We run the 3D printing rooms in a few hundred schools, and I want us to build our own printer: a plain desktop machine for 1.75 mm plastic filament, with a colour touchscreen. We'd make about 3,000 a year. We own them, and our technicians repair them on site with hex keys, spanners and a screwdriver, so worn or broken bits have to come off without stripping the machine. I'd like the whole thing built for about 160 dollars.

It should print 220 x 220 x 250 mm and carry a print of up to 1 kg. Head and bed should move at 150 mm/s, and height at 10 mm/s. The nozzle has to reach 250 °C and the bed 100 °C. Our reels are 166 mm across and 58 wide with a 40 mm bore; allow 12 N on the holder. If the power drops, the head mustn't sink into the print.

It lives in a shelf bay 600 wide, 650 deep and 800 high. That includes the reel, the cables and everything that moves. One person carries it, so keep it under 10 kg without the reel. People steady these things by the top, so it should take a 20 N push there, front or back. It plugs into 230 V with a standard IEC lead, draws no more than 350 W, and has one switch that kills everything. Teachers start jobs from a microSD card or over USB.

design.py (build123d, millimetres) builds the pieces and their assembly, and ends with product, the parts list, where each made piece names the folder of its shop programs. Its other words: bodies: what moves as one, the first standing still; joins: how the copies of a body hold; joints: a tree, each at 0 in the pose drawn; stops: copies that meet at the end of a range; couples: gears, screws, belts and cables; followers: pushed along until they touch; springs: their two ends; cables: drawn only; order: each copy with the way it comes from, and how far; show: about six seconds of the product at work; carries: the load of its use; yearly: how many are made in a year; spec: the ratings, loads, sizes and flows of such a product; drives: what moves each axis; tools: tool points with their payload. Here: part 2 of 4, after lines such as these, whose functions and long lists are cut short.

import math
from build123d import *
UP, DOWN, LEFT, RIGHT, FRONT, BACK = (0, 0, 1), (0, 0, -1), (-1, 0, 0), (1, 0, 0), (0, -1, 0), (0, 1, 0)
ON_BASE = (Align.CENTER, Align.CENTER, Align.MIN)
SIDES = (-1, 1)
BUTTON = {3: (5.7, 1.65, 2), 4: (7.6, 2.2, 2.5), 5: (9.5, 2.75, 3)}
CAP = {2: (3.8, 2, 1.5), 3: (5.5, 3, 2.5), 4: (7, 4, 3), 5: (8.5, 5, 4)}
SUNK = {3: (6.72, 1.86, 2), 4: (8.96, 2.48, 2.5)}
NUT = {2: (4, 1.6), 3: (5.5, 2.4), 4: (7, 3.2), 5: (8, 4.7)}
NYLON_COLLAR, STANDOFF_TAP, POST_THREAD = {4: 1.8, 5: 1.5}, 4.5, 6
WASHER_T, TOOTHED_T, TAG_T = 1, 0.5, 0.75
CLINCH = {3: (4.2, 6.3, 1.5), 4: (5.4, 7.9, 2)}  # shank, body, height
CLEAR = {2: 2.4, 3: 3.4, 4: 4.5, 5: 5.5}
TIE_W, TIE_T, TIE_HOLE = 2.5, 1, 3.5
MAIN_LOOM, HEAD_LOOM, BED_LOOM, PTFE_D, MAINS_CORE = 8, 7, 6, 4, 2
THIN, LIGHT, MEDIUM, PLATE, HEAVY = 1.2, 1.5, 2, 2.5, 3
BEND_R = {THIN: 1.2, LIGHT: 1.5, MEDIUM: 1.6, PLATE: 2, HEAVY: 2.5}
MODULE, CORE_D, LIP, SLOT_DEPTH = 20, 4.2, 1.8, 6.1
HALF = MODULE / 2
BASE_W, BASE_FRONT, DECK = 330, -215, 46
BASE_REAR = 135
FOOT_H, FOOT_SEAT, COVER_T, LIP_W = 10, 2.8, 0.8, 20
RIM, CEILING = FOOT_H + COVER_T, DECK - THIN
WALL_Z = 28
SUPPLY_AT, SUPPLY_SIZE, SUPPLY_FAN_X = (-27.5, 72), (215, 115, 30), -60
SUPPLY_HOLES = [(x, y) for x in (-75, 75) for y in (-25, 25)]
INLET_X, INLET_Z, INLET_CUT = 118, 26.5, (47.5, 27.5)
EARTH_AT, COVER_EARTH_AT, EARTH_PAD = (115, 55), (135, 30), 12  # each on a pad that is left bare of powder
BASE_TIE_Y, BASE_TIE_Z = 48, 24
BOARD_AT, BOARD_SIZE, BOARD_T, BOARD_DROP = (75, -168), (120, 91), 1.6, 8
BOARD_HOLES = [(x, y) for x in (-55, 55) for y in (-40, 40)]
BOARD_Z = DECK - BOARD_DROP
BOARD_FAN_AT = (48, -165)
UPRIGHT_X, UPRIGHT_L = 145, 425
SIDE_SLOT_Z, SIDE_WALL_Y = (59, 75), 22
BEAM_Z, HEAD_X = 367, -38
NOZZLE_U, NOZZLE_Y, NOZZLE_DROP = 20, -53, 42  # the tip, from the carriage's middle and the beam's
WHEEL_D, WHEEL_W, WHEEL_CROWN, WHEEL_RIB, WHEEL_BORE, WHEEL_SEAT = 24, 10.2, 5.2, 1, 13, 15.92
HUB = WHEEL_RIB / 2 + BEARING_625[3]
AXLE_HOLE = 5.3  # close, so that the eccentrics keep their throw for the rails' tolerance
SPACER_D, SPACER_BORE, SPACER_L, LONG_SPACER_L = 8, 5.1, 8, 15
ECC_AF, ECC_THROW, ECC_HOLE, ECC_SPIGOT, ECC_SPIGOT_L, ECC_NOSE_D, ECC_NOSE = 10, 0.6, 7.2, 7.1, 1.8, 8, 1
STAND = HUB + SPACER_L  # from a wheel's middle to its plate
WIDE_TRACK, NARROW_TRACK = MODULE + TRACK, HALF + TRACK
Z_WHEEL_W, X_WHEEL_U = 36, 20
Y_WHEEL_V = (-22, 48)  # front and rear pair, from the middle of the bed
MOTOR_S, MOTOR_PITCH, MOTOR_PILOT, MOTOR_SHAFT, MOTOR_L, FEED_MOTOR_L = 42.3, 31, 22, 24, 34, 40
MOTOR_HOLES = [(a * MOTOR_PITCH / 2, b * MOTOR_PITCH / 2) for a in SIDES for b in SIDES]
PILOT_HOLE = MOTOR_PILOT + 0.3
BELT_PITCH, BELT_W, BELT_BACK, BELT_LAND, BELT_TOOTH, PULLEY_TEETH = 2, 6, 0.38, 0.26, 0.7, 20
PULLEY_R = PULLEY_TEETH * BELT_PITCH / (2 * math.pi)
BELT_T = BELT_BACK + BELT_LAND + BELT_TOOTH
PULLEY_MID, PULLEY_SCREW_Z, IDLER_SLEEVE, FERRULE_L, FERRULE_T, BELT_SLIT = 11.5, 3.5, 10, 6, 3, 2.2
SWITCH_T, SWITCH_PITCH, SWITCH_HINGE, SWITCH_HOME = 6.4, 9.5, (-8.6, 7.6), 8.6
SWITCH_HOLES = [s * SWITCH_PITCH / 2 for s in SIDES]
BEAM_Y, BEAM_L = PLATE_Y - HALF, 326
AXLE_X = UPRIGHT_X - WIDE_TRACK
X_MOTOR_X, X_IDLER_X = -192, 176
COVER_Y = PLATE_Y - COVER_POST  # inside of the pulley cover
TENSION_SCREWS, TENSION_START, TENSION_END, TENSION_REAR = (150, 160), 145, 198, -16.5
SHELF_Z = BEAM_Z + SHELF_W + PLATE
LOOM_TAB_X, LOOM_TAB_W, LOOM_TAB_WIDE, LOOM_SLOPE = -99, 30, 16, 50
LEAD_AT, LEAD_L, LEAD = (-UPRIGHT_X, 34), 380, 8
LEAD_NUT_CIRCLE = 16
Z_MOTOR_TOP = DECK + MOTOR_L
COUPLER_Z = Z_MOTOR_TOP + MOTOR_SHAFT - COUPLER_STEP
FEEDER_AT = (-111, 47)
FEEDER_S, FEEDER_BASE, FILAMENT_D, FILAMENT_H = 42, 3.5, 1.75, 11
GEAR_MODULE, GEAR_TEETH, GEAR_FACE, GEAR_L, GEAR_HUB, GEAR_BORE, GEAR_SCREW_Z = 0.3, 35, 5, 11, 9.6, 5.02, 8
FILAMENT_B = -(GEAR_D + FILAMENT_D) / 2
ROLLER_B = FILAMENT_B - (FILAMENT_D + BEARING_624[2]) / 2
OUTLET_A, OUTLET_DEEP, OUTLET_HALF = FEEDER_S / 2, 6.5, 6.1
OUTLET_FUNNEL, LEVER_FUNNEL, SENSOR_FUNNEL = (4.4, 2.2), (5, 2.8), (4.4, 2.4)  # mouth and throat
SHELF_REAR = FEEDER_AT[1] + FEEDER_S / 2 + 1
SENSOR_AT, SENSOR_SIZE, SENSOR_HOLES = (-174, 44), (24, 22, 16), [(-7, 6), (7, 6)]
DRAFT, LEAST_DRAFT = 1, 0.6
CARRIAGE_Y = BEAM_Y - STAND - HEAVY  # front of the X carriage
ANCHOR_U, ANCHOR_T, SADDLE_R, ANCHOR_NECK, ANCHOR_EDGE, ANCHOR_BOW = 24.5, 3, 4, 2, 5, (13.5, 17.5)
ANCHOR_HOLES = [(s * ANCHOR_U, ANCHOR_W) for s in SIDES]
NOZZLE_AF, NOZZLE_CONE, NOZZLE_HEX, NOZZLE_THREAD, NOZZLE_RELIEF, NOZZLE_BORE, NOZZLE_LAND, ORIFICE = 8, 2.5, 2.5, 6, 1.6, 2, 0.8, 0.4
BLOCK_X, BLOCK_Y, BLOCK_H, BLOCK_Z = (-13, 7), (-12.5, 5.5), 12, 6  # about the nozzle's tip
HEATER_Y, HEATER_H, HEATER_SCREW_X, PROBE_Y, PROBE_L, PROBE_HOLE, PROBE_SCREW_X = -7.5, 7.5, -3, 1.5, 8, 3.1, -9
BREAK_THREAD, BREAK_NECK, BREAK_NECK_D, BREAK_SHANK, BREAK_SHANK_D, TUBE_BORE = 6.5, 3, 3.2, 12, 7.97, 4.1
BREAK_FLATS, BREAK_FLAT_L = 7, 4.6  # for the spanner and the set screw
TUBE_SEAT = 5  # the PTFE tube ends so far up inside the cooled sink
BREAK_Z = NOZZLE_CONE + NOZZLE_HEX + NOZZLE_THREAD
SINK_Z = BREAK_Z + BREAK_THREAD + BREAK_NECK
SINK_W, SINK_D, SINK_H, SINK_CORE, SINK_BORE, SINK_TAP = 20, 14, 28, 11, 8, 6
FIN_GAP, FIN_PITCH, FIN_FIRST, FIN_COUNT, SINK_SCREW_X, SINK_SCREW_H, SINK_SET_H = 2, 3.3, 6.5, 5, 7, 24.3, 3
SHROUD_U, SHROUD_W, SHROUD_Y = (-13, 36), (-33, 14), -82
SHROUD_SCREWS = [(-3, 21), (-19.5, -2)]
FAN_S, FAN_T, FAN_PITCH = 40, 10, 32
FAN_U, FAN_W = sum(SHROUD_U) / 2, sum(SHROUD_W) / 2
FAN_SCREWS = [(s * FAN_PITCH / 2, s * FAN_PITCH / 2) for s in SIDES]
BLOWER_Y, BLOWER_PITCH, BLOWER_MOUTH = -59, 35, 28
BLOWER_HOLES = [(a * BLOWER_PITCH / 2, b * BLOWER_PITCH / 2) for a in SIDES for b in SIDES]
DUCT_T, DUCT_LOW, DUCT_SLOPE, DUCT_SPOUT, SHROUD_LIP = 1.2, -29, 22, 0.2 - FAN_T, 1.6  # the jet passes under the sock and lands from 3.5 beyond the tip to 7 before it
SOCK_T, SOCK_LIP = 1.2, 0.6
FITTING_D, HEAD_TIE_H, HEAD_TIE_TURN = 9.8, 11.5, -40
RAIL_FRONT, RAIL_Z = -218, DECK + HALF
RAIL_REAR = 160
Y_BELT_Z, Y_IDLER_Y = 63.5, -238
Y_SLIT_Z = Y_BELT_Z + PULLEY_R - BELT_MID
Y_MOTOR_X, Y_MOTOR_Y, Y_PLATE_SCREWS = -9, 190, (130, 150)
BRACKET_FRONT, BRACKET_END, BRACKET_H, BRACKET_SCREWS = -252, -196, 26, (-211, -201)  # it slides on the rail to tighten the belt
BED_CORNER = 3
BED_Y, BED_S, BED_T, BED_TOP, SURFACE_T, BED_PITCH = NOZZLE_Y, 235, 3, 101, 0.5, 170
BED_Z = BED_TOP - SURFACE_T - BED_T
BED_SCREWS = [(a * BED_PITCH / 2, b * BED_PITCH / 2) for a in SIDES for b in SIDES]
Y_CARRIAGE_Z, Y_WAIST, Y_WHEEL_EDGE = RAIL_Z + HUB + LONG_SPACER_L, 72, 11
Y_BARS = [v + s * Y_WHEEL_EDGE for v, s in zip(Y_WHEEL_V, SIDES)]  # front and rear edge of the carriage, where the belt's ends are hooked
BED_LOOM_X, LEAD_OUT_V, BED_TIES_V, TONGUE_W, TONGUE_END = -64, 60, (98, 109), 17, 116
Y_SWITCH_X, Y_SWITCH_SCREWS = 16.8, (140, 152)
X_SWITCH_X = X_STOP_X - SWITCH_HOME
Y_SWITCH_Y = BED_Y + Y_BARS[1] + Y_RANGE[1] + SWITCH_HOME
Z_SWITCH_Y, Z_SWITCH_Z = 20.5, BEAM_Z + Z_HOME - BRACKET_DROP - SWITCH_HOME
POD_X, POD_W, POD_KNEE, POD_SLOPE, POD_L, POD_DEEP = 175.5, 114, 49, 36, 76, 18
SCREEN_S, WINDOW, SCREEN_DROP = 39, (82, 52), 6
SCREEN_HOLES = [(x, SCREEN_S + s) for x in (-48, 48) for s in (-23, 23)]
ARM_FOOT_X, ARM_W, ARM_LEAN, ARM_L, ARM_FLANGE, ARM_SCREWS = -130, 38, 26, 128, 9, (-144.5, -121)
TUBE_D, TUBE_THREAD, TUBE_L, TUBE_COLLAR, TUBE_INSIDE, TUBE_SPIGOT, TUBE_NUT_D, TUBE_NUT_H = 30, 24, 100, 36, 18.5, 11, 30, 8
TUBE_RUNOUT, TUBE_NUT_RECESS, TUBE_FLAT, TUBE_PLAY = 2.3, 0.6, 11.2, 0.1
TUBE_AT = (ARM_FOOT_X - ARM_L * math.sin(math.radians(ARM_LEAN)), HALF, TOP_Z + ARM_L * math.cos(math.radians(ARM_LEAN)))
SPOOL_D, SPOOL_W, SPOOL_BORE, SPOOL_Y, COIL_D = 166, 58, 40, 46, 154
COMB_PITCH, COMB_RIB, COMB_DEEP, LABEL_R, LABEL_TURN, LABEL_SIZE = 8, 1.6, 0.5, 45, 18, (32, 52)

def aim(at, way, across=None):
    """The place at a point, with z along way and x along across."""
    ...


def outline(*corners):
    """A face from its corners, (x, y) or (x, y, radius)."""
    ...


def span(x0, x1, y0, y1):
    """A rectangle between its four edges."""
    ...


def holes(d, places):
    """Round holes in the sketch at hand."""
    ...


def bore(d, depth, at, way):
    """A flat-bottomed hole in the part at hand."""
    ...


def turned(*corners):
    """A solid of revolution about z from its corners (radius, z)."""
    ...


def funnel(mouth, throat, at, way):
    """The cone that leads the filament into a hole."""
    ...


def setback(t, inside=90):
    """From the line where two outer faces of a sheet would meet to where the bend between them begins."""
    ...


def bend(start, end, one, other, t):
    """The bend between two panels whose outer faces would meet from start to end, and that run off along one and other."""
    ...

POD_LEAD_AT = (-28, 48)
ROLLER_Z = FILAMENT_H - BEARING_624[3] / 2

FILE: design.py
def make_shroud():
    t, r, (left, right), (low, top) = THIN, setback(THIN), SHROUD_U, SHROUD_W
    (tab_u, tab_w), (ear_u, ear_w) = SHROUD_SCREWS
    near, seat, far, jet = SHROUD_Y + r, CARRIAGE_Y - r, BLOWER_Y + FAN_S / 2, BLOWER_MOUTH / 2
    with BuildSketch() as grille:
        for outer, inner in ((18, 12.5), (11, 7.5)):
            Circle(outer)
            Circle(inner, mode=Mode.SUBTRACT)
        for turn in (0, 90):
            Rectangle(FAN_S, 2, rotation=turn, mode=Mode.SUBTRACT)
    with BuildPart() as shroud:
        with BuildSketch(Plane.XZ.offset(-SHROUD_Y)):
            add(span(left + r, right - r, low, top - r))
            holes(2 * t, [(left + r, top - r), (right - r, top - r)])
            with Locations((FAN_U, FAN_W)):
                add(grille.sketch, mode=Mode.SUBTRACT)
                holes(CLEAR[3], FAN_SCREWS)
        extrude(amount=-t)
        for x, inward in ((left, RIGHT), (right, LEFT)):
            add(bend((x, SHROUD_Y, low), (x, SHROUD_Y, top - r - t), inward, BACK, t))
        with BuildSketch(Plane.YZ.offset(right)):
            lip = [(BLOWER_Y + s * (jet + SHROUD_LIP - drop), low - drop) for s, drop in ((-1, 0), (-1, SHROUD_LIP), (1, SHROUD_LIP), (1, 0))]  # the upper edge of the duct's mouth
            add(outline((near, low), *lip, (far, low, 2), (far, top - 0.2, 2), (near, top - 0.2)))
            holes(2, [(BLOWER_Y + a, FAN_W + b) for a, b in BLOWER_HOLES])
        extrude(amount=-t)
        with BuildSketch(Plane.YZ.offset(left)):
            add(span(near, seat, low, top - 0.2))
        extrude(amount=t)
        add(bend((left + t, CARRIAGE_Y, ear_w - 6), (left + t, CARRIAGE_Y, ear_w + 6), LEFT, FRONT, t))
        add(bend((left + r + t, SHROUD_Y, top), (right - r - t, SHROUD_Y, top), BACK, DOWN, t))
        with BuildSketch(Plane.XY.offset(top)):  # the roof is open over the tube fitting and the leads
            add(outline((left + r + t, near), (right - r - t, near), (right - r - t, -67, 2), (tab_u + 6, -67, 3), (tab_u + 6, seat), (left + r + t, seat)))
        extrude(amount=-t)
        add(bend((left + r + t, CARRIAGE_Y, top - t), (tab_u + 6, CARRIAGE_Y, top - t), UP, FRONT, t))
        with BuildSketch(Plane.XZ.offset(-CARRIAGE_Y)):
            add(outline((left + r + t, top - t + r), (tab_u + 6, top - t + r), (tab_u + 6, tab_w + 5, 5), (left + r + t, tab_w + 5, 5)))
            add(outline((left + t - r, ear_w - 6), (left + t - r, ear_w + 6), (ear_u - 5, ear_w + 6, 5), (ear_u - 5, ear_w - 6, 5)))
            holes(CLEAR[3], SHROUD_SCREWS)
        extrude(amount=t)
    return shroud.part


def duct_floor(z):
    """The underside of the duct's ramp, at a depth from the blower's outer face."""
    return DUCT_LOW + (z - DUCT_SPOUT) * math.tan(math.radians(DUCT_SLOPE)) - DUCT_T / math.cos(math.radians(DUCT_SLOPE))


def make_air_duct():
    """About the blower's axis, on its outer face; the ramp under the outlet sends the air down past the sock, onto the bead under the nozzle."""
    wall, mouth, screw = 1.5, -FAN_S / 2 - 0.1, BLOWER_PITCH / 2
    x, ramp = BLOWER_MOUTH / 2 + wall, DUCT_LOW - duct_floor(DUCT_SPOUT)

    def trough(z):
        lean, low = -z * math.tan(math.radians(DRAFT)), duct_floor(z)
        outer, inner, top = x - lean, x - wall + lean, mouth - lean
        return Plane.XY.offset(z) * outline((-outer, top), (-outer, low), (outer, low), (outer, top), (inner, top), (inner, low + ramp, 1), (-inner, low + ramp, 1), (-inner, top))

    with BuildPart() as duct:
        with BuildSketch():
            add(outline((-x, duct_floor(0)), (x, duct_floor(0)), (x, mouth - 3, 1), (screw + 3, mouth - 3, 2), (screw + 3, 3 - screw, 2), (-screw - 3, 3 - screw, 2), (-screw - 3, mouth - 3, 2), (-x, mouth - 3, 1)))
            holes(CLEAR[2], [(s * screw, -screw) for s in SIDES])
        extrude(amount=DUCT_T)
        loft([trough(0), trough(DUCT_SPOUT)])
    return duct.part


def sink_section():
    with BuildSketch() as section:
        add(span(-SINK_W / 2, SINK_W / 2, 0, SINK_H))
        with Locations(*[(s * SINK_W / 2, FIN_FIRST + k * FIN_PITCH) for s in SIDES for k in range(FIN_COUNT)]):
            RectangleRounded(SINK_W - SINK_CORE, FIN_GAP, 0.6, mode=Mode.SUBTRACT)
    return section.sketch


def make_heat_sink():
    with BuildPart() as sink:
        extrude(Plane.XZ * sink_section(), amount=SINK_D / 2, both=True)
        bore(TUBE_BORE, SINK_H, (0, 0, 0), UP)
        bore(SINK_BORE, BREAK_SHANK, (0, 0, 0), UP)
        bore(6, SINK_TAP, (0, 0, SINK_H), DOWN)
        bore(3, SINK_D / 2, (0, 0, SINK_SET_H), FRONT)
        for s in SIDES:
            bore(CLEAR[3], SINK_D, (s * SINK_SCREW_X, -SINK_D / 2, SINK_SCREW_H), BACK)
    return sink.part


def make_heat_break():
    neck, shank, r = BREAK_THREAD + BREAK_NECK, BREAK_THREAD + BREAK_NECK + BREAK_SHANK, BREAK_SHANK_D / 2
    with BuildPart() as throat:
        add(turned((NOZZLE_BORE / 2, 0), (2.6, 0), (3, 0.4), (3, BREAK_THREAD), (BREAK_NECK_D / 2, BREAK_THREAD), (BREAK_NECK_D / 2, neck), (r, neck), (r, shank - 0.4), (r - 0.4, shank), (TUBE_BORE / 2, shank),
                   (TUBE_BORE / 2, neck + TUBE_SEAT), (NOZZLE_BORE / 2 + 0.3, neck + TUBE_SEAT), (NOZZLE_BORE / 2, neck + TUBE_SEAT - 0.3)))
        with Locations(*[(0, s * (BREAK_FLATS + r) / 2, neck) for s in SIDES]):  # a flat clocks the block, and its shoulder hangs on the set screw
            Box(2 * r, r, BREAK_FLAT_L, align=ON_BASE, mode=Mode.SUBTRACT)
    return throat.part


def make_heater_block():
    with BuildPart() as block:
        extrude(span(*BLOCK_X, *BLOCK_Y), amount=BLOCK_H)
        bore(6, BLOCK_H, (0, 0, 0), UP)
        bore(6, BLOCK_X[1] - BLOCK_X[0], (BLOCK_X[0], HEATER_Y, HEATER_H), RIGHT)
        bore(PROBE_HOLE, PROBE_L, (BLOCK_X[0], PROBE_Y, HEATER_H), RIGHT)
        bore(3, HEATER_H, (HEATER_SCREW_X, HEATER_Y, 0), UP)
        bore(3, HEATER_H, (PROBE_SCREW_X, PROBE_Y, 0), UP)
    return block.part


def make_nozzle():
    seat, cone = NOZZLE_CONE + NOZZLE_HEX, NOZZLE_LAND + (NOZZLE_BORE - ORIFICE) / 2 / math.tan(math.radians(59))
    with BuildPart() as nozzle:
        with BuildSketch():
            RegularPolygon(NOZZLE_AF / 2, 6, major_radius=False)
        extrude(amount=BREAK_Z)
        add(turned((ORIFICE / 2, 0), (0.6, 0), (3.1, NOZZLE_CONE), (NOZZLE_AF, NOZZLE_CONE), (NOZZLE_AF, seat), (2.3, seat), (2.3, seat + NOZZLE_RELIEF), (3, seat + NOZZLE_RELIEF), (3, BREAK_Z - 0.6), (2.4, BREAK_Z),
                   (NOZZLE_BORE / 2, BREAK_Z), (NOZZLE_BORE / 2, cone), (ORIFICE / 2, NOZZLE_LAND)), mode=Mode.INTERSECT)
    return nozzle.part


def make_sock():
    (x0, x1), (y0, y1), t = BLOCK_X, BLOCK_Y, SOCK_T
    with BuildPart() as sock:
        with BuildSketch(Plane.XY.offset(-t)):
            add(outline((x0 - t, y0 - t, 1), (x1 + t, y0 - t, 1), (x1 + t, y1 + t, 1), (x0 - t, y1 + t, 1)))
            holes(10, [(0, 0)])
        extrude(amount=BLOCK_H + 2 * t)
        extrude(span(x0, x1, y0, y1), amount=BLOCK_H, mode=Mode.SUBTRACT)
        extrude(span(x0, x1, y0 + SOCK_LIP, y1 - SOCK_LIP), amount=BLOCK_H + t, mode=Mode.SUBTRACT)  # two lips hook over the block
        extrude(Plane.XY.offset(3.5) * span(x0 - 2 * t, x0 + 1, y0 + 1, y1 - 1), amount=BLOCK_H, mode=Mode.SUBTRACT)  # open for the leads
    return sock.part


# ---------------------------------------------------------------- Y axis and bed


def make_y_carriage():
    t, r, hook, fin, low = HEAVY, setback(HEAVY), -5, 15, RAIL_Z + HALF + 0.7 - Y_CARRIAGE_Z
    far, near, slit, (front, rear) = BED_PITCH / 2 + 9, BED_PITCH / 2 - 9, Y_SLIT_Z - Y_CARRIAGE_Z, Y_BARS
    outer, inner = [-BED_LOOM_X - s * TONGUE_W / 2 for s in SIDES]
    side = [(fin + t, front + r, 1), (fin + t, front, 1), (near - 26, front, 22), (near, -far, 8), (far, -far, 8), (Y_WAIST, -10, 40), (Y_WAIST, 45, 40), (far, far, 8)]
    arm = [(near, far, 8), (near - 26, rear, 22)]
    tongue = [(outer, far, 3), (outer, TONGUE_END, 4), (inner, TONGUE_END, 4), (inner, rear, 12)]  # on the left: the bed's loom is tied to it
    notch = [(fin + t, rear, 1), (fin + t, rear - r, 1)]
    with BuildPart() as carriage:
        with BuildSketch():
            add(outline(*side, *arm, *notch, *[(-x, y, radius) for x, y, radius in (side + tongue + notch)[::-1]]))
            holes(AXLE_HOLE, [(-WIDE_TRACK, v) for v in Y_WHEEL_V])
            holes(ECC_HOLE, [(WIDE_TRACK, v + ECC_THROW) for v in Y_WHEEL_V])
            holes(CLEAR[4], BED_SCREWS)
            holes(TIE_HOLE, [(BED_LOOM_X + s * (BED_LOOM + TIE_T) / 2, v) for s in SIDES for v in BED_TIES_V])
        extrude(amount=t)
        for s, v in zip(SIDES, Y_BARS):  # a slit fin for each end of the belt
            add(bend((hook, v, t), (fin, v, t), (0, -s, 0), DOWN, t))
            with BuildSketch(Plane.XZ.offset(-v)):
                add(outline((hook, low), (fin, low, 2), (fin, t - r), (hook, t - r)))
                add(span(hook, BELT_W / 2 + 0.3, slit - BELT_SLIT / 2, slit + BELT_SLIT / 2), mode=Mode.SUBTRACT)
            extrude(amount=s * t)
    return carriage.part


def make_y_idler_bracket():
    t, r, x = MEDIUM, setback(MEDIUM), MODULE + MEDIUM
    with BuildPart() as bracket:
        with BuildSketch(Plane.XZ.offset(-BRACKET_FRONT)):
            add(span(r - x, x - r, 0, BRACKET_H))
        extrude(amount=-t)
        for s in SIDES:
            add(bend((s * x, BRACKET_FRONT, 0), (s * x, BRACKET_FRONT, BRACKET_H), (-s, 0, 0), BACK, t))
            with BuildSketch(Plane.YZ.offset(s * x)):
                add(outline((BRACKET_FRONT + r, 0), (BRACKET_END, 0, 2), (BRACKET_END, BRACKET_H, 2), (BRACKET_FRONT + r, BRACKET_H)))
                holes(CLEAR[4], [(Y_IDLER_Y, Y_BELT_Z - DECK)] + [(y, HALF) for y in BRACKET_SCREWS])
            extrude(amount=-s * t)
    return bracket.part


def make_y_motor_plate():  # at the height of the motor's axis
    """Screwed to the rail's side and stepped in behind its end, so that the belt pulls close to the motor's bearing."""
    t, r, s, side = MEDIUM, setback(MEDIUM), MOTOR_S / 2, -MODULE - MEDIUM
    tail, deck, web = Y_PLATE_SCREWS[0] - 7, DECK + 0.5 - Y_BELT_Z, RAIL_REAR + BEND_R[t]
    with BuildPart() as plate:
        with BuildSketch(Plane.YZ.offset(side)):
            add(outline((tail, deck, 2), (BASE_REAR + 2, deck, 4), (BASE_REAR + 10, -s, 4), (RAIL_REAR, -s), (RAIL_REAR, s), (BASE_REAR + 10, s, 4), (tail, deck + 19, 2)))
            holes(CLEAR[4], [(y, RAIL_Z - Y_BELT_Z) for y in Y_PLATE_SCREWS])
        extrude(amount=t)
        add(bend((side, web + t, -s), (side, web + t, s), FRONT, RIGHT, t))
        with BuildSketch(Plane.XZ.offset(-web)):
            add(span(side + r, Y_MOTOR_X + t - r, -s, s))
        extrude(amount=-t)
        add(bend((Y_MOTOR_X + t, web, -s), (Y_MOTOR_X + t, web, s), LEFT, BACK, t))
        with BuildSketch(Plane.YZ.offset(Y_MOTOR_X)):
            add(outline((web + r, -s), (Y_MOTOR_Y + s, -s, 4), (Y_MOTOR_Y + s, s, 4), (web + r, s)))
            holes(PILOT_HOLE, [(Y_MOTOR_Y, 0)])
            holes(CLEAR[3], [(Y_MOTOR_Y + a, b) for a, b in MOTOR_HOLES])
        extrude(amount=t)
    return plate.part


def make_y_switch_plate():
    near, far, x = Y_SWITCH_Y - 4, Y_SWITCH_SCREWS[1] + 6, Y_SWITCH_X + 10
    with BuildPart() as plate:
        with BuildSketch():
            add(outline((4, near, 2), (x, near, 2), (x, near + 12, 2), (MODULE - 3, near + 20, 3), (MODULE - 3, far, 2), (4, far, 2)))
            holes(2, [(Y_SWITCH_X + k, Y_SWITCH_Y) for k in SWITCH_HOLES])
            holes(CLEAR[4], [(HALF, y) for y in Y_SWITCH_SCREWS])
        extrude(amount=MEDIUM)
    return plate.part


def make_bed_plate():
    with BuildPart() as bed:
        with BuildSketch():
            RectangleRounded(BED_S, BED_S, BED_CORNER)
        extrude(amount=BED_T)
        with Locations(*[(x, y, BED_T) for x, y in BED_SCREWS]):
            CounterSinkHole(CLEAR[4] / 2, SUNK[4][0] / 2, BED_T, 90)
    return bed.part


def make_print_surface():
    with BuildPart() as surface:
        with BuildSketch():
            RectangleRounded(BED_S, BED_S, BED_CORNER)
        extrude(amount=SURFACE_T)
    return surface.part


# ---------------------------------------------------------------- Spool holder


def make_spool_arm():
    """About the rear edge of its foot. The web leans to the left; both its edges are folded forward."""
    t, r, lean = MEDIUM, setback(MEDIUM), math.radians(ARM_LEAN)
    along, across = Vector(-math.sin(lean), 0, math.cos(lean)), Vector(math.cos(lean), 0, math.sin(lean))
    end, x0, x1 = ARM_L + 20, -21, 17
    starts = {-1: 22, 1: 8}

    def web(u, v):
        point = across * u + along * v
        return point.X, point.Z

    with BuildSketch() as d_hole:  # keeps the tube from turning
        Circle(TUBE_THREAD / 2 + TUBE_PLAY)
        add(span(-TUBE_D, TUBE_D, TUBE_FLAT + TUBE_PLAY, TUBE_D), mode=Mode.SUBTRACT)
    with BuildPart() as arm:
        with BuildSketch():
            add(outline((x0, -r), (x0, -MODULE, 2), (x1, -MODULE, 2), (x1, -r)))
            holes(CLEAR[4], [(x - ARM_FOOT_X, -HALF) for x in ARM_SCREWS])
        extrude(amount=t)
        add(bend((x0, 0, 0), (x1, 0, 0), FRONT, UP, t))
        u = ARM_W / 2 - r
        with BuildSketch(Plane.XZ):
            add(outline((x0, r), (x1, r), (x1, r + 2), web(u, starts[1] - 2), web(u, end), web(-u, end), web(-u, starts[-1] - 2), (x0, r + 2)))
            with Locations(web(0, ARM_L)):
                add(d_hole.sketch, mode=Mode.SUBTRACT)
        extrude(amount=t)
        for s in SIDES:
            edge = across * (s * ARM_W / 2)
            add(bend(edge + along * starts[s], edge + along * end, across * -s, FRONT, t))
            with BuildSketch(Plane(origin=edge, x_dir=along, z_dir=across)):
                add(outline((starts[s], r), (end, r), (end, ARM_FLANGE, 2), (starts[s], ARM_FLANGE, 2)))
            extrude(amount=-s * t)
    return arm.part


TUBE_CORE = [(TUBE_INSIDE / 2 + 0.25, -TUBE_SPIGOT), (TUBE_INSIDE / 2, 1.5), (TUBE_D / 2 - 3.4, 4), (TUBE_D / 2 - 1.7, TUBE_L)]


def make_spool_tube():
    r, collar = TUBE_D / 2, TUBE_COLLAR / 2
    with BuildPart() as tube:
        add(turned((TUBE_THREAD / 2 - 0.8, -TUBE_SPIGOT), (TUBE_THREAD / 2, 0.8 - TUBE_SPIGOT), (TUBE_THREAD / 2, 0), (collar, 0), (collar, 2.5), (r, 2.6), (r, TUBE_L - 2.6), (collar, TUBE_L - 2.5),
                   (collar, TUBE_L - 0.2), *TUBE_CORE[::-1]))
        extrude(span(-r, r, TUBE_FLAT, r), amount=-TUBE_SPIGOT, mode=Mode.SUBTRACT)
    return tube.part


def spool_nut_grip():
    with BuildPart() as grip:
        with BuildSketch() as flats:
            RegularPolygon(TUBE_NUT_D / 2, 8, major_radius=False, rotation=22.5)
            fillet(flats.vertices(), 10)
        extrude(amount=TUBE_NUT_H, taper=DRAFT)
    return grip.part


def make_spool_nut():
    with BuildPart() as nut:
        add(spool_nut_grip())
        bore(TUBE_THREAD, TUBE_NUT_H, (0, 0, 0), UP)
        bore(TUBE_THREAD + 0.6, TUBE_NUT_RECESS, (0, 0, 0), UP)  # clears the thread's run-out
    return nut.part


def make_mainboard():
    with BuildPart() as board:
        with BuildSketch():
            RectangleRounded(*BOARD_SIZE, 2)
            holes(3.2, BOARD_HOLES)
        extrude(amount=BOARD_T)
    return board.part


# ---------------------------------------------------------------- Standard parts


def shank(d, length, top=0):
    """The corners of a screw's shank, from its tip upward."""
    return (0, -length), (0.38 * d, -length), (d / 2, 0.12 * d - length), (d / 2, top)


def socketed(solid, key, top, depth):
    with BuildPart() as screw:
        add(solid)
        with BuildSketch(Plane.XY.offset(top)):
            RegularPolygon(key / 2, 6, major_radius=False)
        extrude(amount=-depth, mode=Mode.SUBTRACT)
    return screw.part


def make_button_screw(d, length):
    head, high, key = BUTTON[d]
    with BuildPart() as screw:
        with BuildSketch(Plane.XZ):
            with BuildLine():
                Polyline((0.22 * head, high), (0, high), *shank(d, length), (head / 2, 0), (head / 2, 0.15 * high))
                ThreePointArc((head / 2, 0.15 * high), (0.38 * head, 0.66 * high), (0.22 * head, high))
            make_face()
        revolve(axis=Axis.Z)
    return socketed(screw.part, key, high, 0.6 * high)


def make_cap_screw(d, length):
    head, high, key = CAP[d]
    return socketed(turned(*shank(d, length), (head / 2, 0), (head / 2, 0.9 * high), (0.45 * head, high), (0, high)), key, high, high / 2)


def make_sunk_screw(d, length):
    head, high, key = SUNK[d]
    return socketed(turned(*shank(d, length, -high), (head / 2, 0), (0, 0)), key, 0, 0.7 * high)


def make_set_screw(d, length):
    return socketed(turned(*shank(d, length), (0, 0)), d / 2, 0, 0.4 * length)


def make_nut(d, locking=False):
    flats, high = NUT[d]
    with BuildPart() as nut:
        with BuildSketch():
            RegularPolygon(flats / 2, 6, major_radius=False)
        extrude(amount=high)
        add(turned((0, 0), (flats / 2, 0), (0.6 * flats, 0.1 * d + 0.1), (0.6 * flats, high - 0.1 * d - 0.1), (flats / 2, high), (0, high)), mode=Mode.INTERSECT)
        if locking:
            with Locations((0, 0, high)):
                Cone(0.47 * flats, 0.4 * flats, NYLON_COLLAR[d], align=ON_BASE)
        bore(d, 2 * high, (0, 0, 0), UP)
    return nut.part


def make_sleeve(inside, outside, length):
    """A washer, shim or spacer."""
    with BuildPart() as sleeve:
        Cylinder(outside / 2, length, align=ON_BASE)
        bore(inside, length, (0, 0, 0), UP)
    return sleeve.part


def make_toothed_washer():
    """DIN 6797 A for M4, pressed flat."""
    with BuildPart() as washer:
        with BuildSketch():
            Circle(4)
            holes(4.3, [(0, 0)])
            with PolarLocations(4, 8):
                Rectangle(1.8, 1.2, mode=Mode.SUBTRACT)
        extrude(amount=TOOTHED_T)
    return washer.part


def make_hexagon_post(length):
    """M3, with a stud under z = 0 and a tapped hole at the top."""
    with BuildPart() as post:
        with BuildSketch():
            RegularPolygon(NUT[3][0] / 2, 6, major_radius=False)
        extrude(amount=length)
        add(turned(*shank(3, POST_THREAD), (0, 0)))
        bore(3, POST_THREAD, (0, 0, length), DOWN)
    return post.part


def make_clinch_nut(d):
    stem, body, high = CLINCH[d]
    return turned((d / 2, -0.9), (stem / 2, -0.9), (stem / 2, 0), (body / 2, 0), (body / 2, high), (d / 2, high))


def make_stud(d, length):
    """Self-clinching: its ribbed neck is pressed into the sheet, flush with the far face at z = 0."""
    neck = d / 2 + 0.04
    return turned((0, 0), (neck, 0), (neck, THIN), (d / 2, THIN), (d / 2, length - 0.12 * d), (0.38 * d, length), (0, length))


def make_standoff(length):
    """Blind, and flush with the far face of its sheet at z = 0."""
    r, head = CLINCH[3][0] / 2, CLINCH[3][0] / 2 + 0.04
    return turned((0, 0), (head, 0), (head, THIN), (r, THIN), (r, length), (1.5, length), (1.5, length - STANDOFF_TAP), (0, length - STANDOFF_TAP))


def make_insert(d, length):
    return turned((d / 2, 0), (d / 2 + 0.5, 0), (d / 2 + 0.5, -length), (d / 2, -length))


def make_slot_nut(d):
    """Hammer nut for slot 6; it bears under the lips at z = 0, and the slot runs along x."""
    with BuildPart() as nut:
        with BuildSketch(Plane.YZ):
            add(outline((-5, 0), (-5, -2.1), (-4, -3.1), (4, -3.1), (5, -2.1), (5, 0), (2.9, 0), (2.9, 1.3), (-2.9, 1.3), (-2.9, 0)))
        extrude(amount=2.9, both=True)
        bore(d, 4.4, (0, 0, 1.3), DOWN)
    return nut.part


def make_inner_ring(size):
    inside, ring, _, width = size
    return make_sleeve(inside, ring, width)


def make_outer_ring(size):
    _, ring, outside, width = size
    a, b, c = ring / 2 + 0.05, outside / 2 - 1.3, outside / 2
    return turned((a, 0.3), (b, 0.3), (b, 0), (c - 0.3, 0), (c, 0.3), (c, width - 0.3), (c - 0.3, width), (b, width), (b, width - 0.3), (a, width - 0.3))


def make_foot(high=FOOT_H):
    return turned((2.15, 0), (10, 0), (8.5, -high, 1), (4.5, -high), (4.5, -FOOT_SEAT), (2.15, -FOOT_SEAT))


def make_grommet(hole, inside):
    a, b, c = inside / 2, hole / 2, hole / 2 + 1.6
    return turned((a, 2, 0.8), (c, 2, 0.8), (c, 0), (b, 0), (b, -THIN), (c - 0.5, -THIN), (c - 0.5, -THIN - 0.6), (b - 0.2, -THIN - 2.4), (a, -THIN - 2.4, 0.8))


def cable_tie(loop, head):
    """A strap round the face loop, with its head at a point of it."""
    with BuildPart() as tie:
        with BuildSketch():
            add(loop)
            offset(amount=TIE_T)
            with Locations(head):
                Rectangle(3.5, 3.5)
            add(loop, mode=Mode.SUBTRACT)
        extrude(amount=TIE_W / 2, both=True)
    return tie.part


def make_sheet_tie(wide, high, sheet):
    """Through two holes of a sheet that lies under y = 0, and round the looms on it."""
    r = wide / 2
    return cable_tie(outline((-r, -sheet, 0.3), (r, -sheet, 0.3), (r, high, r - 0.1), (-r, high, r - 0.1)), (0, high + 1.5))


def make_head_tie():
    """Round the hotend's tube fitting and the loom beside it."""
    reach = (FITTING_D + HEAD_LOOM) / 2
    with BuildSketch() as loop:
        with Locations(((reach + HEAD_LOOM / 2 - FITTING_D / 2) / 2, 0)):
            SlotOverall(FITTING_D + HEAD_LOOM, FITTING_D)
    return cable_tie(loop.sketch, (reach + HEAD_LOOM / 2 + 1.5, 0))


def make_pair_tie(one, other):
    """Round two cables that touch each other on the z axis."""
    with BuildSketch() as loop:
        with BuildLine():
            CenterArc((-one / 2, 0), one / 2, 60, 240)
            CenterArc((other / 2, 0), other / 2, -120, 240)
        make_hull()
    return cable_tie(loop.sketch, (other + 1.5, 0))


FLAG_WIRE = (0, 11, 10.5)


def make_flag_terminal():
    """An insulated receptacle that covers a 4.8 tab to its root at z = 0; the core leaves sideways."""
    with BuildPart() as terminal:
        Box(4.6, 7.4, 13, align=ON_BASE)
        Box(0.74, 4.8, 8, align=ON_BASE, mode=Mode.SUBTRACT)  # its rolled edges spring open on the 0.8 tab
        with Locations(aim(FLAG_WIRE, FRONT)):
            Cylinder(2.15, FLAG_WIRE[1], align=ON_BASE)
        bore(2.6, 8, FLAG_WIRE, FRONT)
    return terminal.part


def make_ring_terminal():
    with BuildPart() as terminal:
        with BuildSketch():
            Circle(4)
            add(span(0, 8, -1.6, 1.6))
            holes(4.3, [(0, 0)])
        extrude(amount=TAG_T)
        with Locations(aim((7, 0, 2.15), RIGHT)):
            Cylinder(2.15, 10, align=ON_BASE)
        bore(2.6, 8, (17, 0, 2.15), LEFT)
    return terminal.part


# ---------------------------------------------------------------- Units as sold

MOTOR_CAPS = (8, 9)


def motor_slice(top, tall, corner):
    with BuildPart() as block:
        with Locations((0, 0, top - tall / 2)):
            Box(MOTOR_S, MOTOR_S, tall)
        chamfer(block.edges().filter_by(Axis.Z), corner)
    return block.part


def motor_socket(length):
    """The mouth of a stepper's six-way socket."""
    return Vector(0, -MOTOR_S / 2 - 5, MOTOR_CAPS[1] / 2 - length)


def make_motor_caps(length):
    with BuildPart() as caps:
        add(motor_slice(0, MOTOR_CAPS[0], 4.5))
        add(motor_slice(MOTOR_CAPS[1] - length, MOTOR_CAPS[1], 4.5))
        Cylinder(MOTOR_PILOT / 2, 2, align=ON_BASE)
        bore(5.1, 9, (0, 0, 2), DOWN)
        for a, b in MOTOR_HOLES:
            bore(3, 4.5, (a, b, 0), DOWN)
            bore(5.6, 1.2, (a, b, -length), UP)
        with Locations(aim(motor_socket(length), BACK, RIGHT)):
            Box(16, 7, 5, align=ON_BASE)
            Box(13.8, 4.5, 4.5, align=ON_BASE, mode=Mode.SUBTRACT)
    return caps.part


def make_motor_stator(length):
    return motor_slice(-MOTOR_CAPS[0], length - sum(MOTOR_CAPS), 5.5)


def make_motor_shaft():
    with BuildPart() as shaft:
        add(turned((0, -6.9), (2.5, -6.9), (2.5, MOTOR_SHAFT - 0.3), (2.2, MOTOR_SHAFT), (0, MOTOR_SHAFT)))
        with Locations((0, 3, MOTOR_SHAFT - 15)):
            Box(5, 2, 15, align=ON_BASE, mode=Mode.SUBTRACT)
    return shaft.part


def make_motor_plug():
    with BuildPart() as plug:
        with Locations((0, 0, -4.5)):
            Box(13.86, 4.5, 7.5, align=ON_BASE)
        with Locations((0, 0, 2)):
            Box(15.4, 4.5, 1, align=ON_BASE)
    return plug.part


def toothed_rim():
    with BuildSketch() as rim:
        Circle(PULLEY_R - BELT_LAND)
        with PolarLocations(PULLEY_R - BELT_LAND, PULLEY_TEETH):
            add(outline((0.3, 0.72), (-0.75, 0.45), (-0.75, -0.45), (0.3, -0.72)), mode=Mode.SUBTRACT)
    return rim.sketch


def make_pulley():
    with BuildPart() as pulley:
        Cylinder(8, PULLEY_MID - 3.5, align=ON_BASE)
        extrude(Plane.XY.offset(PULLEY_MID) * toothed_rim(), amount=3.5, both=True)
        with Locations((0, 0, PULLEY_MID + 3.5)):
            Cylinder(8, 1, align=ON_BASE)
        bore(5, 16, (0, 0, 0), UP)
        for way in (RIGHT, BACK):
            bore(3, 8, (0, 0, PULLEY_SCREW_Z), way)
    return pulley.part


def make_idler():
    with BuildPart() as idler:
        extrude(toothed_rim(), amount=3.4, both=True)
        with Locations((0, 0, -3.85), (0, 0, 3.85)):
            Cylinder(9, 0.9)
        Cylinder(3.05, IDLER_SLEEVE, mode=Mode.SUBTRACT)
    return idler.part


def make_idler_hub():
    half = [(2, IDLER_SLEEVE / 2), (3.5, IDLER_SLEEVE / 2), (3.5, 4.35), (3, 4.35)]
    return turned(*half, *[(r, -z) for r, z in half[::-1]])


X_BELT = (X_IDLER_X - X_MOTOR_X, [HEAD_X - X_MOTOR_X + s * ANCHOR_U for s in SIDES], ANCHOR_NECK + FERRULE_L, SADDLE_R + BELT_BACK)
Y_BELT = (Y_MOTOR_Y - Y_IDLER_Y, [Y_MOTOR_Y - BED_Y - v for v in Y_BARS[::-1]], HEAVY + FERRULE_L, 0)


def belt_length(centres, ends, tail, knee):
    return BELT_PITCH * round((2 * centres + math.pi * (2 * PULLEY_R + knee) + ends[0] - ends[1] + 2 * tail) / BELT_PITCH)

def make_belt(centres, ends, tail, knee):
    """An open GT2 belt round a pulley at the origin and an idler on x. Both runs are level. At x = ends it turns down on the radius knee, if any, and runs on by tail."""
    r, wrap, quarter, runs = PULLEY_R, math.pi * PULLEY_R, math.pi / 2 * knee, (ends[0], centres - ends[1])

    def point(s, out):  # s along the pitch line, clockwise from the top of the pulley
        if 0 <= s <= centres:
            return Vector(s, r + out)
        k = int(s > 0)
        side, past = SIDES[k], (s - centres if k else -s)
        if past <= wrap:
            return Vector(k * centres + side * (r + out) * math.sin(past / r), (r + out) * math.cos(past / r))
        past -= wrap + runs[k]
        if past <= 0 or not knee:
            return Vector(ends[k] - side * past, -r - out)
        turn = min(past, quarter) / knee
        return Vector(ends[k] - side * (knee - out) * math.sin(turn), (knee - out) * math.cos(turn) - r - knee - max(past - quarter, 0))

    first, last = -wrap - runs[0] - quarter - tail, centres + wrap + runs[1] + quarter + tail
    tooth = [(-0.55, -BELT_LAND), (-0.3, -BELT_LAND - BELT_TOOTH), (0.3, -BELT_LAND - BELT_TOOTH), (0.55, -BELT_LAND)]
    inside = [point(k * BELT_PITCH + u, out) for k in range(math.ceil((first + 0.7) / BELT_PITCH), math.floor((last - 0.7) / BELT_PITCH) + 1) for u, out in tooth]
    marks = [-wrap, 0, centres, centres + wrap]  # where straights and arcs meet
    marks = [first, first + tail, -wrap - runs[0], *marks, centres + wrap + runs[1], last - tail, last] if knee else [first, *marks, last]
    with BuildPart() as belt:
        with BuildSketch():
            with BuildLine():
                for k, (a, b) in enumerate(zip(marks, marks[1:])):
                    if k % 2:
                        ThreePointArc(*[point(s, BELT_BACK) for s in (a, (a + b) / 2, b)])
                    else:
                        Line(point(a, BELT_BACK), point(b, BELT_BACK))
                Polyline(point(last, BELT_BACK), point(last, -BELT_LAND), *inside[::-1], point(first, -BELT_LAND), point(first, BELT_BACK))
            make_face()
        extrude(amount=BELT_W / 2, both=True)
    return belt.part


def make_ferrule():
    with BuildPart() as ferrule:
        with BuildSketch():
            RectangleRounded(BELT_W + 1.6, FERRULE_T, 0.8)
            Rectangle(BELT_W, BELT_T, mode=Mode.SUBTRACT)
        extrude(amount=FERRULE_L)
    return ferrule.part


def make_lead_screw():
    return turned((0, 0), (3.5, 0), (4, 0.5), (4, LEAD_L - 1), (3, LEAD_L), (0, LEAD_L))


def make_lead_nut():
    with BuildPart() as nut:
        add(turned((4, -5), (5.1, -5), (5.1, -3.5), (11, -3.5), (11, 0), (5.1, 0), (5.1, 10), (4, 10)))
        for s in SIDES:
            bore(3, 3.5, (s * LEAD_NUT_CIRCLE / 2, 0, 0), DOWN)
            bore(3.5, 3.5, (0, s * LEAD_NUT_CIRCLE / 2, 0), DOWN)
    return nut.part


def make_switch():
    with BuildPart() as switch:
        with BuildSketch():
            add(outline((-9.9, -2.9, 0.4), (9.9, -2.9, 0.4), (9.9, 7.3, 0.4), (-9.9, 7.3, 0.4)))
            holes(2.35, [(k, 0) for k in SWITCH_HOLES])
        extrude(amount=SWITCH_T)
        with Locations((*SWITCH_HINGE, SWITCH_T / 2)):
            Cylinder(0.65, 3.8, mode=Mode.SUBTRACT)
        with Locations(*[(x, -6.1, SWITCH_T / 2) for x in (-8, 0.8, 8)]):
            Box(0.5, 6.4, 3.2)
    return switch.part


def make_switch_lever():
    with BuildPart() as lever:
        with Locations(Location((*SWITCH_HINGE, SWITCH_T / 2), (0, 0, 12.5))):
            Cylinder(0.6, 3.6)
            with Locations((8, 0, 0)):
                Box(16, 0.3, 3.6)
    return lever.part


def make_fan_frame():
    with BuildPart() as frame:
        with BuildSketch():
            RectangleRounded(FAN_S, FAN_S, 3.5)
            holes(37.4, [(0, 0)])
            holes(3.5, [(a * FAN_PITCH / 2, b * FAN_PITCH / 2) for a in SIDES for b in SIDES])
        extrude(amount=FAN_T)
        with BuildSketch():
            Circle(10.5)
            with PolarLocations(14.5, 3, 30):
                Rectangle(9.5, 2.4)
        extrude(amount=1.6)
        Cylinder(3, 7, align=ON_BASE)
    return frame.part


def make_fan_rotor():
    with BuildPart() as rotor:
        add(turned((3.05, 1.7), (10.5, 1.7), (10.5, 9.4, 0.8), (0, 9.4), (0, 7.05), (3.05, 7.05)))
        with PolarLocations(13.6, 7):
            with Locations(Location((0, 0, 5.6), (40, 0, 0))):
                Box(8.4, 8.6, 0.7)
    return rotor.part


def make_blower():
    with BuildPart() as blower:
        with BuildSketch():
            RectangleRounded(FAN_S, FAN_S, 2.5)
            holes(2.2, BLOWER_HOLES)
        extrude(amount=FAN_T)
        with BuildSketch(Plane.XY.offset(1)):
            Circle(18)
            add(span(-BLOWER_MOUTH / 2, BLOWER_MOUTH / 2, -FAN_S / 2, 0))  # the outlet
        extrude(amount=FAN_T - 2, mode=Mode.SUBTRACT)
        bore(27, 1, (0, 0, FAN_T), DOWN)
        Cylinder(3, 7, align=ON_BASE)
    return blower.part


def make_blower_rotor():
    with BuildPart() as rotor:
        add(turned((3.05, 1.1), (16.5, 1.1), (16.5, 2), (9, 2), (9, 9.4, 0.8), (0, 9.4), (0, 7.05), (3.05, 7.05)))
        with BuildSketch(Plane.XY.offset(2)):
            with PolarLocations(14, 19):
                Rectangle(4.4, 0.6, rotation=25)
        extrude(amount=6.5)
    return rotor.part


def make_fitting():
    with BuildPart() as fitting:
        add(turned((1.5, -5), (2.5, -5), (3, -4.5), (3, 0), (FITTING_D / 2, 0), (FITTING_D / 2, 14.5), (3, 14.5), (3, 15.7), (4.2, 15.7), (4.2, 16.7), (2.05, 16.7), (2.05, 1.7), (1.5, 1.7)))
        with BuildSketch():
            RegularPolygon(5, 6, major_radius=False)
        extrude(amount=4)
        bore(TUBE_BORE, 22, (0, 0, -5), UP)  # the pass-through kind
    return fitting.part


def make_cartridge(d, length):
    with BuildPart() as rod:
        Cylinder(d / 2 - 0.01, length, align=ON_BASE)
    return rod.part


HEATER_FOIL_T = 0.4
LEAD_OUT = (BED_LOOM_X, LEAD_OUT_V, -HEATER_FOIL_T - 3.5)


def make_bed_heater():
    with BuildPart() as foil:
        with BuildSketch():
            RectangleRounded(215, 215, 5)
            holes(14, BED_SCREWS)
        extrude(amount=-HEATER_FOIL_T)
        with Locations(LEAD_OUT):
            Box(26, 14, 7)  # potted lead-out; the ties on the carriage take the pull and the bending
    return foil.part


def supply_terminal(k):
    """Terminals 0 to 8: L, N, earth, three minus, three plus."""
    return Vector(SUPPLY_SIZE[0] / 2 - 8, (k - 4) * 9.5, 18)


def make_supply():
    length, width, high = SUPPLY_SIZE
    with BuildPart() as supply:
        Box(length, width, high, align=ON_BASE)
        extrude(Plane.XY.offset(8) * span(length / 2 - 17, length / 2, 1 - width / 2, width / 2 - 1), amount=high, mode=Mode.SUBTRACT)
        with Locations(*[supply_terminal(k) - Vector(0, 0, 5) for k in range(9)]):
            Box(13, 8.5, 10)
        with BuildSketch(Plane.XY.offset(high)):
            with Locations((SUPPLY_FAN_X, 0)):
                for outer in (29, 22, 15):
                    Circle(outer)
                    Circle(outer - 4.5, mode=Mode.SUBTRACT)
                for turn in (45, -45):
                    Rectangle(60, 3, rotation=turn, mode=Mode.SUBTRACT)
            with Locations((26.5, 0)):
                with GridLocations(8, 40, 8, 2):
                    Rectangle(3.5, 28)
        extrude(amount=-1, mode=Mode.SUBTRACT)
        for x, y in SUPPLY_HOLES:
            bore(4, 5, (x, y, 0), UP)
    return supply.part


INLET_TABS = {"earth": (0, -11.5), "live": (-4, 17.5), "neutral": (4, 17.5)}
INLET_DEEP, ROCKER_AT = 24, (0, 14, 2)


def make_inlet():
    long, short = INLET_CUT
    with BuildPart() as inlet:
        with BuildSketch():
            RectangleRounded(31, 51.5, 2)
        extrude(amount=3)
        with BuildSketch():
            RectangleRounded(short - 0.4, long - 0.4, 2.3)
        extrude(amount=-INLET_DEEP)
        extrude(Plane.XY.offset(3) * outline((-12.3, -21.8), (12.3, -21.8), (12.3, -10.2), (7.3, -5.2), (-7.3, -5.2), (-12.3, -10.2)), amount=-16.5, mode=Mode.SUBTRACT)
        with Locations((-7, -15.5, -14), (7, -15.5, -14), (0, -11.5, -14)):
            Box(2, 4, 15.5, align=ON_BASE)
        with Locations(*[(x, y, -INLET_DEEP) for x, y in INLET_TABS.values()]):
            Box(0.8, 4.8, 16)
        with Locations((0, ROCKER_AT[1], 3)):
            Box(19.2, 13, 18, mode=Mode.SUBTRACT)
        with BuildSketch(Plane.XY.offset(3)):  # the fuse drawer
            add(span(-12, 12, -3.7, 4.3))
            add(span(-11.5, 11.5, -3.2, 3.8), mode=Mode.SUBTRACT)
        extrude(amount=-1.5, mode=Mode.SUBTRACT)
        with BuildSketch(Plane.YZ):  # snaps
            for s in SIDES:
                add(outline((s * (long / 2 - 0.5), -THIN - 0.1), (s * (long / 2 + 0.6), -THIN - 0.1), (s * (long / 2 - 0.5), -THIN - 7)))
        extrude(amount=4, both=True)
    return inlet.part


def make_rocker():
    with BuildPart() as rocker:
        with BuildSketch(Plane.XZ):
            with Locations(Location((0, ROCKER_AT[2]), 9)):
                add(outline((-8.8, 3.2), (0, 1.8), (8.8, 3.2), (8.2, -3), (-8.2, -3)))
        extrude(amount=6.45, both=True)
    return rocker.part


def make_display_board():
    with BuildPart() as board:
        with BuildSketch(Plane.XY.offset(-SCREEN_DROP)):
            with Locations((0, SCREEN_S)):
                RectangleRounded(104, 56, 2)
            holes(3.2, SCREEN_HOLES)
        extrude(amount=-BOARD_T)
        with Locations((*POD_LEAD_AT, -SCREEN_DROP - BOARD_T - 3)):
            Box(16, 6, 6)
        with Locations((10, SCREEN_S + 4, -SCREEN_DROP - BOARD_T - 0.7)):
            Box(16, 16, 1.4)
    return board.part


SCREEN_LIT, SCREEN_T = (73, 44), SCREEN_DROP - THIN - 0.2


def make_display_glass():
    # The dark border of the screen, which is one pane with the lit panel
    with BuildPart() as glass:
        with BuildSketch(Plane.XY.offset(-SCREEN_DROP)):
            with Locations((0, SCREEN_S)):
                Rectangle(85, 55)
                Rectangle(*SCREEN_LIT, mode=Mode.SUBTRACT)
        extrude(amount=SCREEN_T)
    return glass.part


def make_display_panel():
    with BuildPart() as panel:
        with Locations((0, SCREEN_S, -SCREEN_DROP)):
            Box(*SCREEN_LIT, SCREEN_T, align=ON_BASE)
    return panel.part


def make_runout_sensor():
    long, wide, high = SENSOR_SIZE
    mouth = (-long / 2, FEEDER_AT[1] + FILAMENT_B - SENSOR_AT[1], FILAMENT_H)
    with BuildPart() as sensor:
        with BuildSketch():
            RectangleRounded(long, wide, 2)
            holes(CLEAR[3], SENSOR_HOLES)
        extrude(amount=high - 2)
        with Locations((-long / 2 - 2, 5, high - 6)):
            Box(4, 9, 5)  # its socket
        bore(SENSOR_FUNNEL[1], long, mouth, RIGHT)
        add(funnel(*SENSOR_FUNNEL, mouth, RIGHT), mode=Mode.SUBTRACT)
    return sensor.part


# ---------------------------------------------------------------- What the printer works on


def make_spool():
    r, hub, label = SPOOL_D / 2, SPOOL_BORE / 2, Rot(0, 0, LABEL_TURN) * Pos(LABEL_R, 0)

    def free(place):
        on_label = all(abs(v) < (size + COMB_PITCH) / 2 for v, size in zip((label.inverse() * place).position, LABEL_SIZE))
        return hub + COMB_PITCH < place.position.length < r - 5 and not on_label

    with BuildPart() as cell:
        with BuildSketch():
            RegularPolygon((COMB_PITCH - COMB_RIB) / 2, 6, major_radius=False)
        extrude(amount=COMB_DEEP)
    with BuildPart() as spool:
        add(turned((hub, 0), (r, 0), (r, 2.5), (hub + 18, 2.5), (hub + 18, SPOOL_W - 2.5), (r, SPOOL_W - 2.5), (r, SPOOL_W), (hub, SPOOL_W)))
        with Locations(label):  # the sunk field for the label, in a honeycomb relief
            Box(*LABEL_SIZE, COMB_DEEP, align=ON_BASE, mode=Mode.SUBTRACT)
        with Locations(*filter(free, HexLocations(COMB_PITCH / 2, 25, 23).locations)):
            add(cell.part, mode=Mode.SUBTRACT)
    return spool.part


def make_filament_coil():
    return turned((SPOOL_BORE / 2 + 18, 2.5), (COIL_D / 2, 2.5), (COIL_D / 2, SPOOL_W - 2.5), (SPOOL_BORE / 2 + 18, SPOOL_W - 2.5))


FILAMENT_X = (SENSOR_AT[0] - 13, FEEDER_AT[0] + OUTLET_A + 10)


def make_filament():
    with BuildPart() as strand:
        Cylinder(FILAMENT_D / 2, FILAMENT_X[1] - FILAMENT_X[0], align=ON_BASE)
    return strand.part


VASE = [(57, 0), (63, 11), (76, 32), (86, 54), (92, 76), (92, 98), (86, 120), (75, 142), (60, 164), (53, 178)]
VASE_NECK = [(52, 186), (55, 202), (65, 214)]
VASE_FACETS, VASE_WALL = 18, 5


def make_vase():
    """Rings of points, each turned half a step from the last, with a sunk diamond between every four."""

    def point(ring, step, sunk=0):
        (r, z), turn = VASE[ring], 2 * math.pi * (step % VASE_FACETS) / VASE_FACETS
        return Vector((r - sunk) * math.cos(turn), (r - sunk) * math.sin(turn), z)

    faces, last = [], len(VASE) - 1
    for ring in range(last + 1):
        steps = [k + ring % 2 / 2 for k in range(VASE_FACETS)]
        for k in steps:
            rim = [point(ring, k), *([point(ring - 1, k + 0.5)] if ring else []), point(ring, k + 1), *([point(ring + 1, k + 0.5)] if ring < last else [])]
            triangles = [(p, q, point(ring, k + 0.5, 4.5)) for p, q in zip(rim, rim[1:] + rim[:1])] if len(rim) == 4 else [rim]
            faces += [Face(Wire.make_polygon(corners)) for corners in triangles]
        if ring in (0, last):
            faces.append(Face(Wire.make_polygon([point(ring, k) for k in steps])))
    with BuildPart() as vase:
        add(Solid(Shell(faces)).fix())
        with BuildSketch(Plane.XZ):
            with BuildLine():
                Spline(VASE[-1], *VASE_NECK)
                Polyline(VASE_NECK[-1], (0, VASE_NECK[-1][1]), (0, VASE[-1][1]), VASE[-1])
            make_face()
        revolve(axis=Axis.Z)
        add(turned((0, 2), *[(r - VASE_WALL - 1.5, max(z, 2)) for r, z in VASE], *[(r - 2, z) for r, z in VASE_NECK], (0, VASE_NECK[-1][1])), mode=Mode.SUBTRACT)
    return vase.part


# ---------------------------------------------------------------- Places


def off(place, distance):
    """The same place, moved along its own z."""
    return place * Pos(0, 0, distance)


def slot_nuts(screws, sheet):
    """The hammer nut under each screw that holds a sheet to a rail; a screw's x runs along the slot."""
    return [off(screw, -sheet - LIP) for screw in screws]


def on(place, points, z, way=UP):
    """Places at points of a piece that stands at place."""
    return [place * aim((x, y, z), way) for x, y in points]


# Wheels 1-3 left upright, 4-6 right upright, 7-9 beam, 10-13 Y rail; z points at the plate, and 3, 6, 9, 12 and 13 are on eccentrics
WHEELS = [
    *[aim((s * x, 0, BEAM_Z + w), FRONT, UP) for s in SIDES for x, w in ((UPRIGHT_X + WIDE_TRACK, Z_WHEEL_W), (UPRIGHT_X + WIDE_TRACK, -Z_WHEEL_W), (AXLE_X, 0))],
    *[aim((HEAD_X + u, BEAM_Y, BEAM_Z + w), FRONT, RIGHT) for u, w in ((-X_WHEEL_U, NARROW_TRACK), (X_WHEEL_U, NARROW_TRACK), (0, -NARROW_TRACK))],
    *[aim((a * WIDE_TRACK, BED_Y + v, RAIL_Z), UP, BACK) for a in SIDES for v in Y_WHEEL_V],
]
BEARINGS = [off(wheel, z) for wheel in WHEELS for z in (WHEEL_RIB / 2, -HUB)]
OVER, UNDER = STAND + PLATE, Rot(180, 0, 0)
NUT_SEATS = [*[off(wheel, -OVER) * UNDER for wheel in WHEELS[:3]], *[off(wheel, -HUB) * UNDER for wheel in WHEELS[3:8]], off(WHEELS[8], STAND + HEAVY), *[off(wheel, HUB + LONG_SPACER_L + HEAVY) for wheel in WHEELS[9:]]]
WASHERED = (3, 9, 12, 13)  # these nuts lie over the wide hole of an eccentric

POD = Location((POD_X, BASE_FRONT - THIN, POD_KNEE), (POD_SLOPE, 0, 0))
BOARD = aim((*BOARD_AT, BOARD_Z), DOWN, RIGHT)
SUPPLY = aim((*SUPPLY_AT, CEILING), DOWN, RIGHT)
INLET = aim((INLET_X, BASE_REAR, INLET_Z), BACK, UP)
FLAGS = {tab: INLET * aim((x, y, -INLET_DEEP), DOWN, LEFT if tab == "earth" else RIGHT) for tab, (x, y) in INLET_TABS.items()}
MAINS_TIE = Location((89, 104.5, 30), (0, -90, 90))
EARTH_SEATS = [aim((*EARTH_AT, CEILING), DOWN, BACK), aim((*COVER_EARTH_AT, RIM), UP, BACK)]
# The earth from the inlet has a toothed washer and a nut of its own; the links to supply and cover lie on that nut, under a second one
EARTH_TAGS = [off(EARTH_SEATS[0], TOOTHED_T), *[off(EARTH_SEATS[0], TOOTHED_T + NUT[4][1] + k * TAG_T) * Rot(0, 0, -90 * k) for k in (1, 2)], off(EARTH_SEATS[1], TOOTHED_T)]
BOARD_FAN = aim((*BOARD_FAN_AT, RIM + FAN_T), DOWN, RIGHT)
BOARD_FAN_SCREWS = [(BOARD_FAN_AT[0] + a, BOARD_FAN_AT[1] + b) for a, b in FAN_SCREWS]
FEEDER = Pos(*FEEDER_AT, SHELF_Z)
SENSOR = Pos(*SENSOR_AT, SHELF_Z)
HEAD = Pos(HEAD_X, 0, BEAM_Z)
TIP = Pos(HEAD_X + NOZZLE_U, NOZZLE_Y, BEAM_Z - NOZZLE_DROP)
BLOCK, SINK = off(TIP, BLOCK_Z), off(TIP, SINK_Z)
HEAD_FAN = HEAD * aim((FAN_U, SHROUD_Y + THIN + FAN_T, FAN_W), FRONT, RIGHT)
BLOWER = HEAD * aim((SHROUD_U[1], BLOWER_Y, FAN_W), RIGHT, BACK)
BED = Pos(0, BED_Y, BED_Z)
SPOOL = aim((TUBE_AT[0], SPOOL_Y, TUBE_AT[2] - (SPOOL_BORE - TUBE_D) / 2), BACK, RIGHT)

X_MOTOR = aim((X_MOTOR_X, -STAND, BEAM_Z), FRONT, DOWN)
Y_MOTOR = aim((Y_MOTOR_X, Y_MOTOR_Y, Y_BELT_Z), RIGHT, UP)
Z_MOTOR = aim((*LEAD_AT, Z_MOTOR_TOP), UP, LEFT)
FEED_MOTOR = aim((*FEEDER_AT, SHELF_Z - PLATE), UP, LEFT)
AXIS_MOTORS = [X_MOTOR, Y_MOTOR, Z_MOTOR]
PLUGS = [motor * aim(motor_socket(length), FRONT, RIGHT) for motor, length in zip([*AXIS_MOTORS, FEED_MOTOR], [MOTOR_L] * 3 + [FEED_MOTOR_L])]
PULLEYS = [aim((X_MOTOR_X, BEAM_Y - PULLEY_MID, BEAM_Z), BACK, UP), aim((PULLEY_MID, Y_MOTOR_Y, Y_BELT_Z), LEFT, DOWN)]
IDLERS = [aim((X_IDLER_X, BEAM_Y, BEAM_Z), FRONT, RIGHT), aim((0, Y_IDLER_Y, Y_BELT_Z), RIGHT, UP)]
COUPLER = Pos(*LEAD_AT, COUPLER_Z)
GEAR = aim((*FEEDER_AT, SHELF_Z + FILAMENT_H - GEAR_FACE / 2), UP, LEFT)
ROLLER = FEEDER * Pos(0, ROLLER_B, ROLLER_Z)
SWITCHES = [aim((X_SWITCH_X, COVER_Y, BEAM_Z), BACK, UP), aim((Y_SWITCH_X, Y_SWITCH_Y, RAIL_Z + HALF + MEDIUM), UP, LEFT), aim((-BASE_W / 2 - PLATE, Z_SWITCH_Y, Z_SWITCH_Z), LEFT, FRONT)]
KNOBS = [*[aim((x, BED_Y + y, Y_CARRIAGE_Z), DOWN) for x, y in BED_SCREWS], aim((TENSION_END, BEAM_Y, BEAM_Z), RIGHT)]
FITTINGS = [off(SINK, SINK_H), FEEDER * aim((OUTLET_A, FILAMENT_B, FILAMENT_H), RIGHT)]
BASE_TIE = aim((THIN - BASE_W / 2, BASE_TIE_Y, BASE_TIE_Z), BACK, UP)
GANTRY_TIE = Location((LOOM_TAB_X, SHELF_REAR + setback(PLATE), BEAM_Z + LOOM_TAB_W), (0, 90 - LOOM_SLOPE, 0))
HEAD_TIE = off(FITTINGS[0], HEAD_TIE_H) * Rot(0, 0, HEAD_TIE_TURN)
LOOM_TIE = Pos(-14, 46, 442) * Rot(0, 0, -15) * Rot(0, 72, 0)  # holds the head loom to the PTFE tube
BED_TIES = [aim((BED_LOOM_X, BED_Y + v, Y_CARRIAGE_Z + HEAVY), FRONT, RIGHT) for v in BED_TIES_V]
ANCHOR = HEAD * aim((0, BEAM_Y, 0), FRONT, RIGHT)
ANCHOR_POSTS = [HEAD * aim((u, CARRIAGE_Y + HEAVY, w), BACK) for u, w in ANCHOR_HOLES]

SIDE_SCREWS = [aim((s * (BASE_W / 2 + PLATE), 0, z), (s, 0, 0), UP) for s in SIDES for z in SIDE_SLOT_Z]
WALL_SCREWS = [aim((s * (BASE_W / 2 + PLATE), k * SIDE_WALL_Y, WALL_Z), (s, 0, 0)) for s in SIDES for k in SIDES]
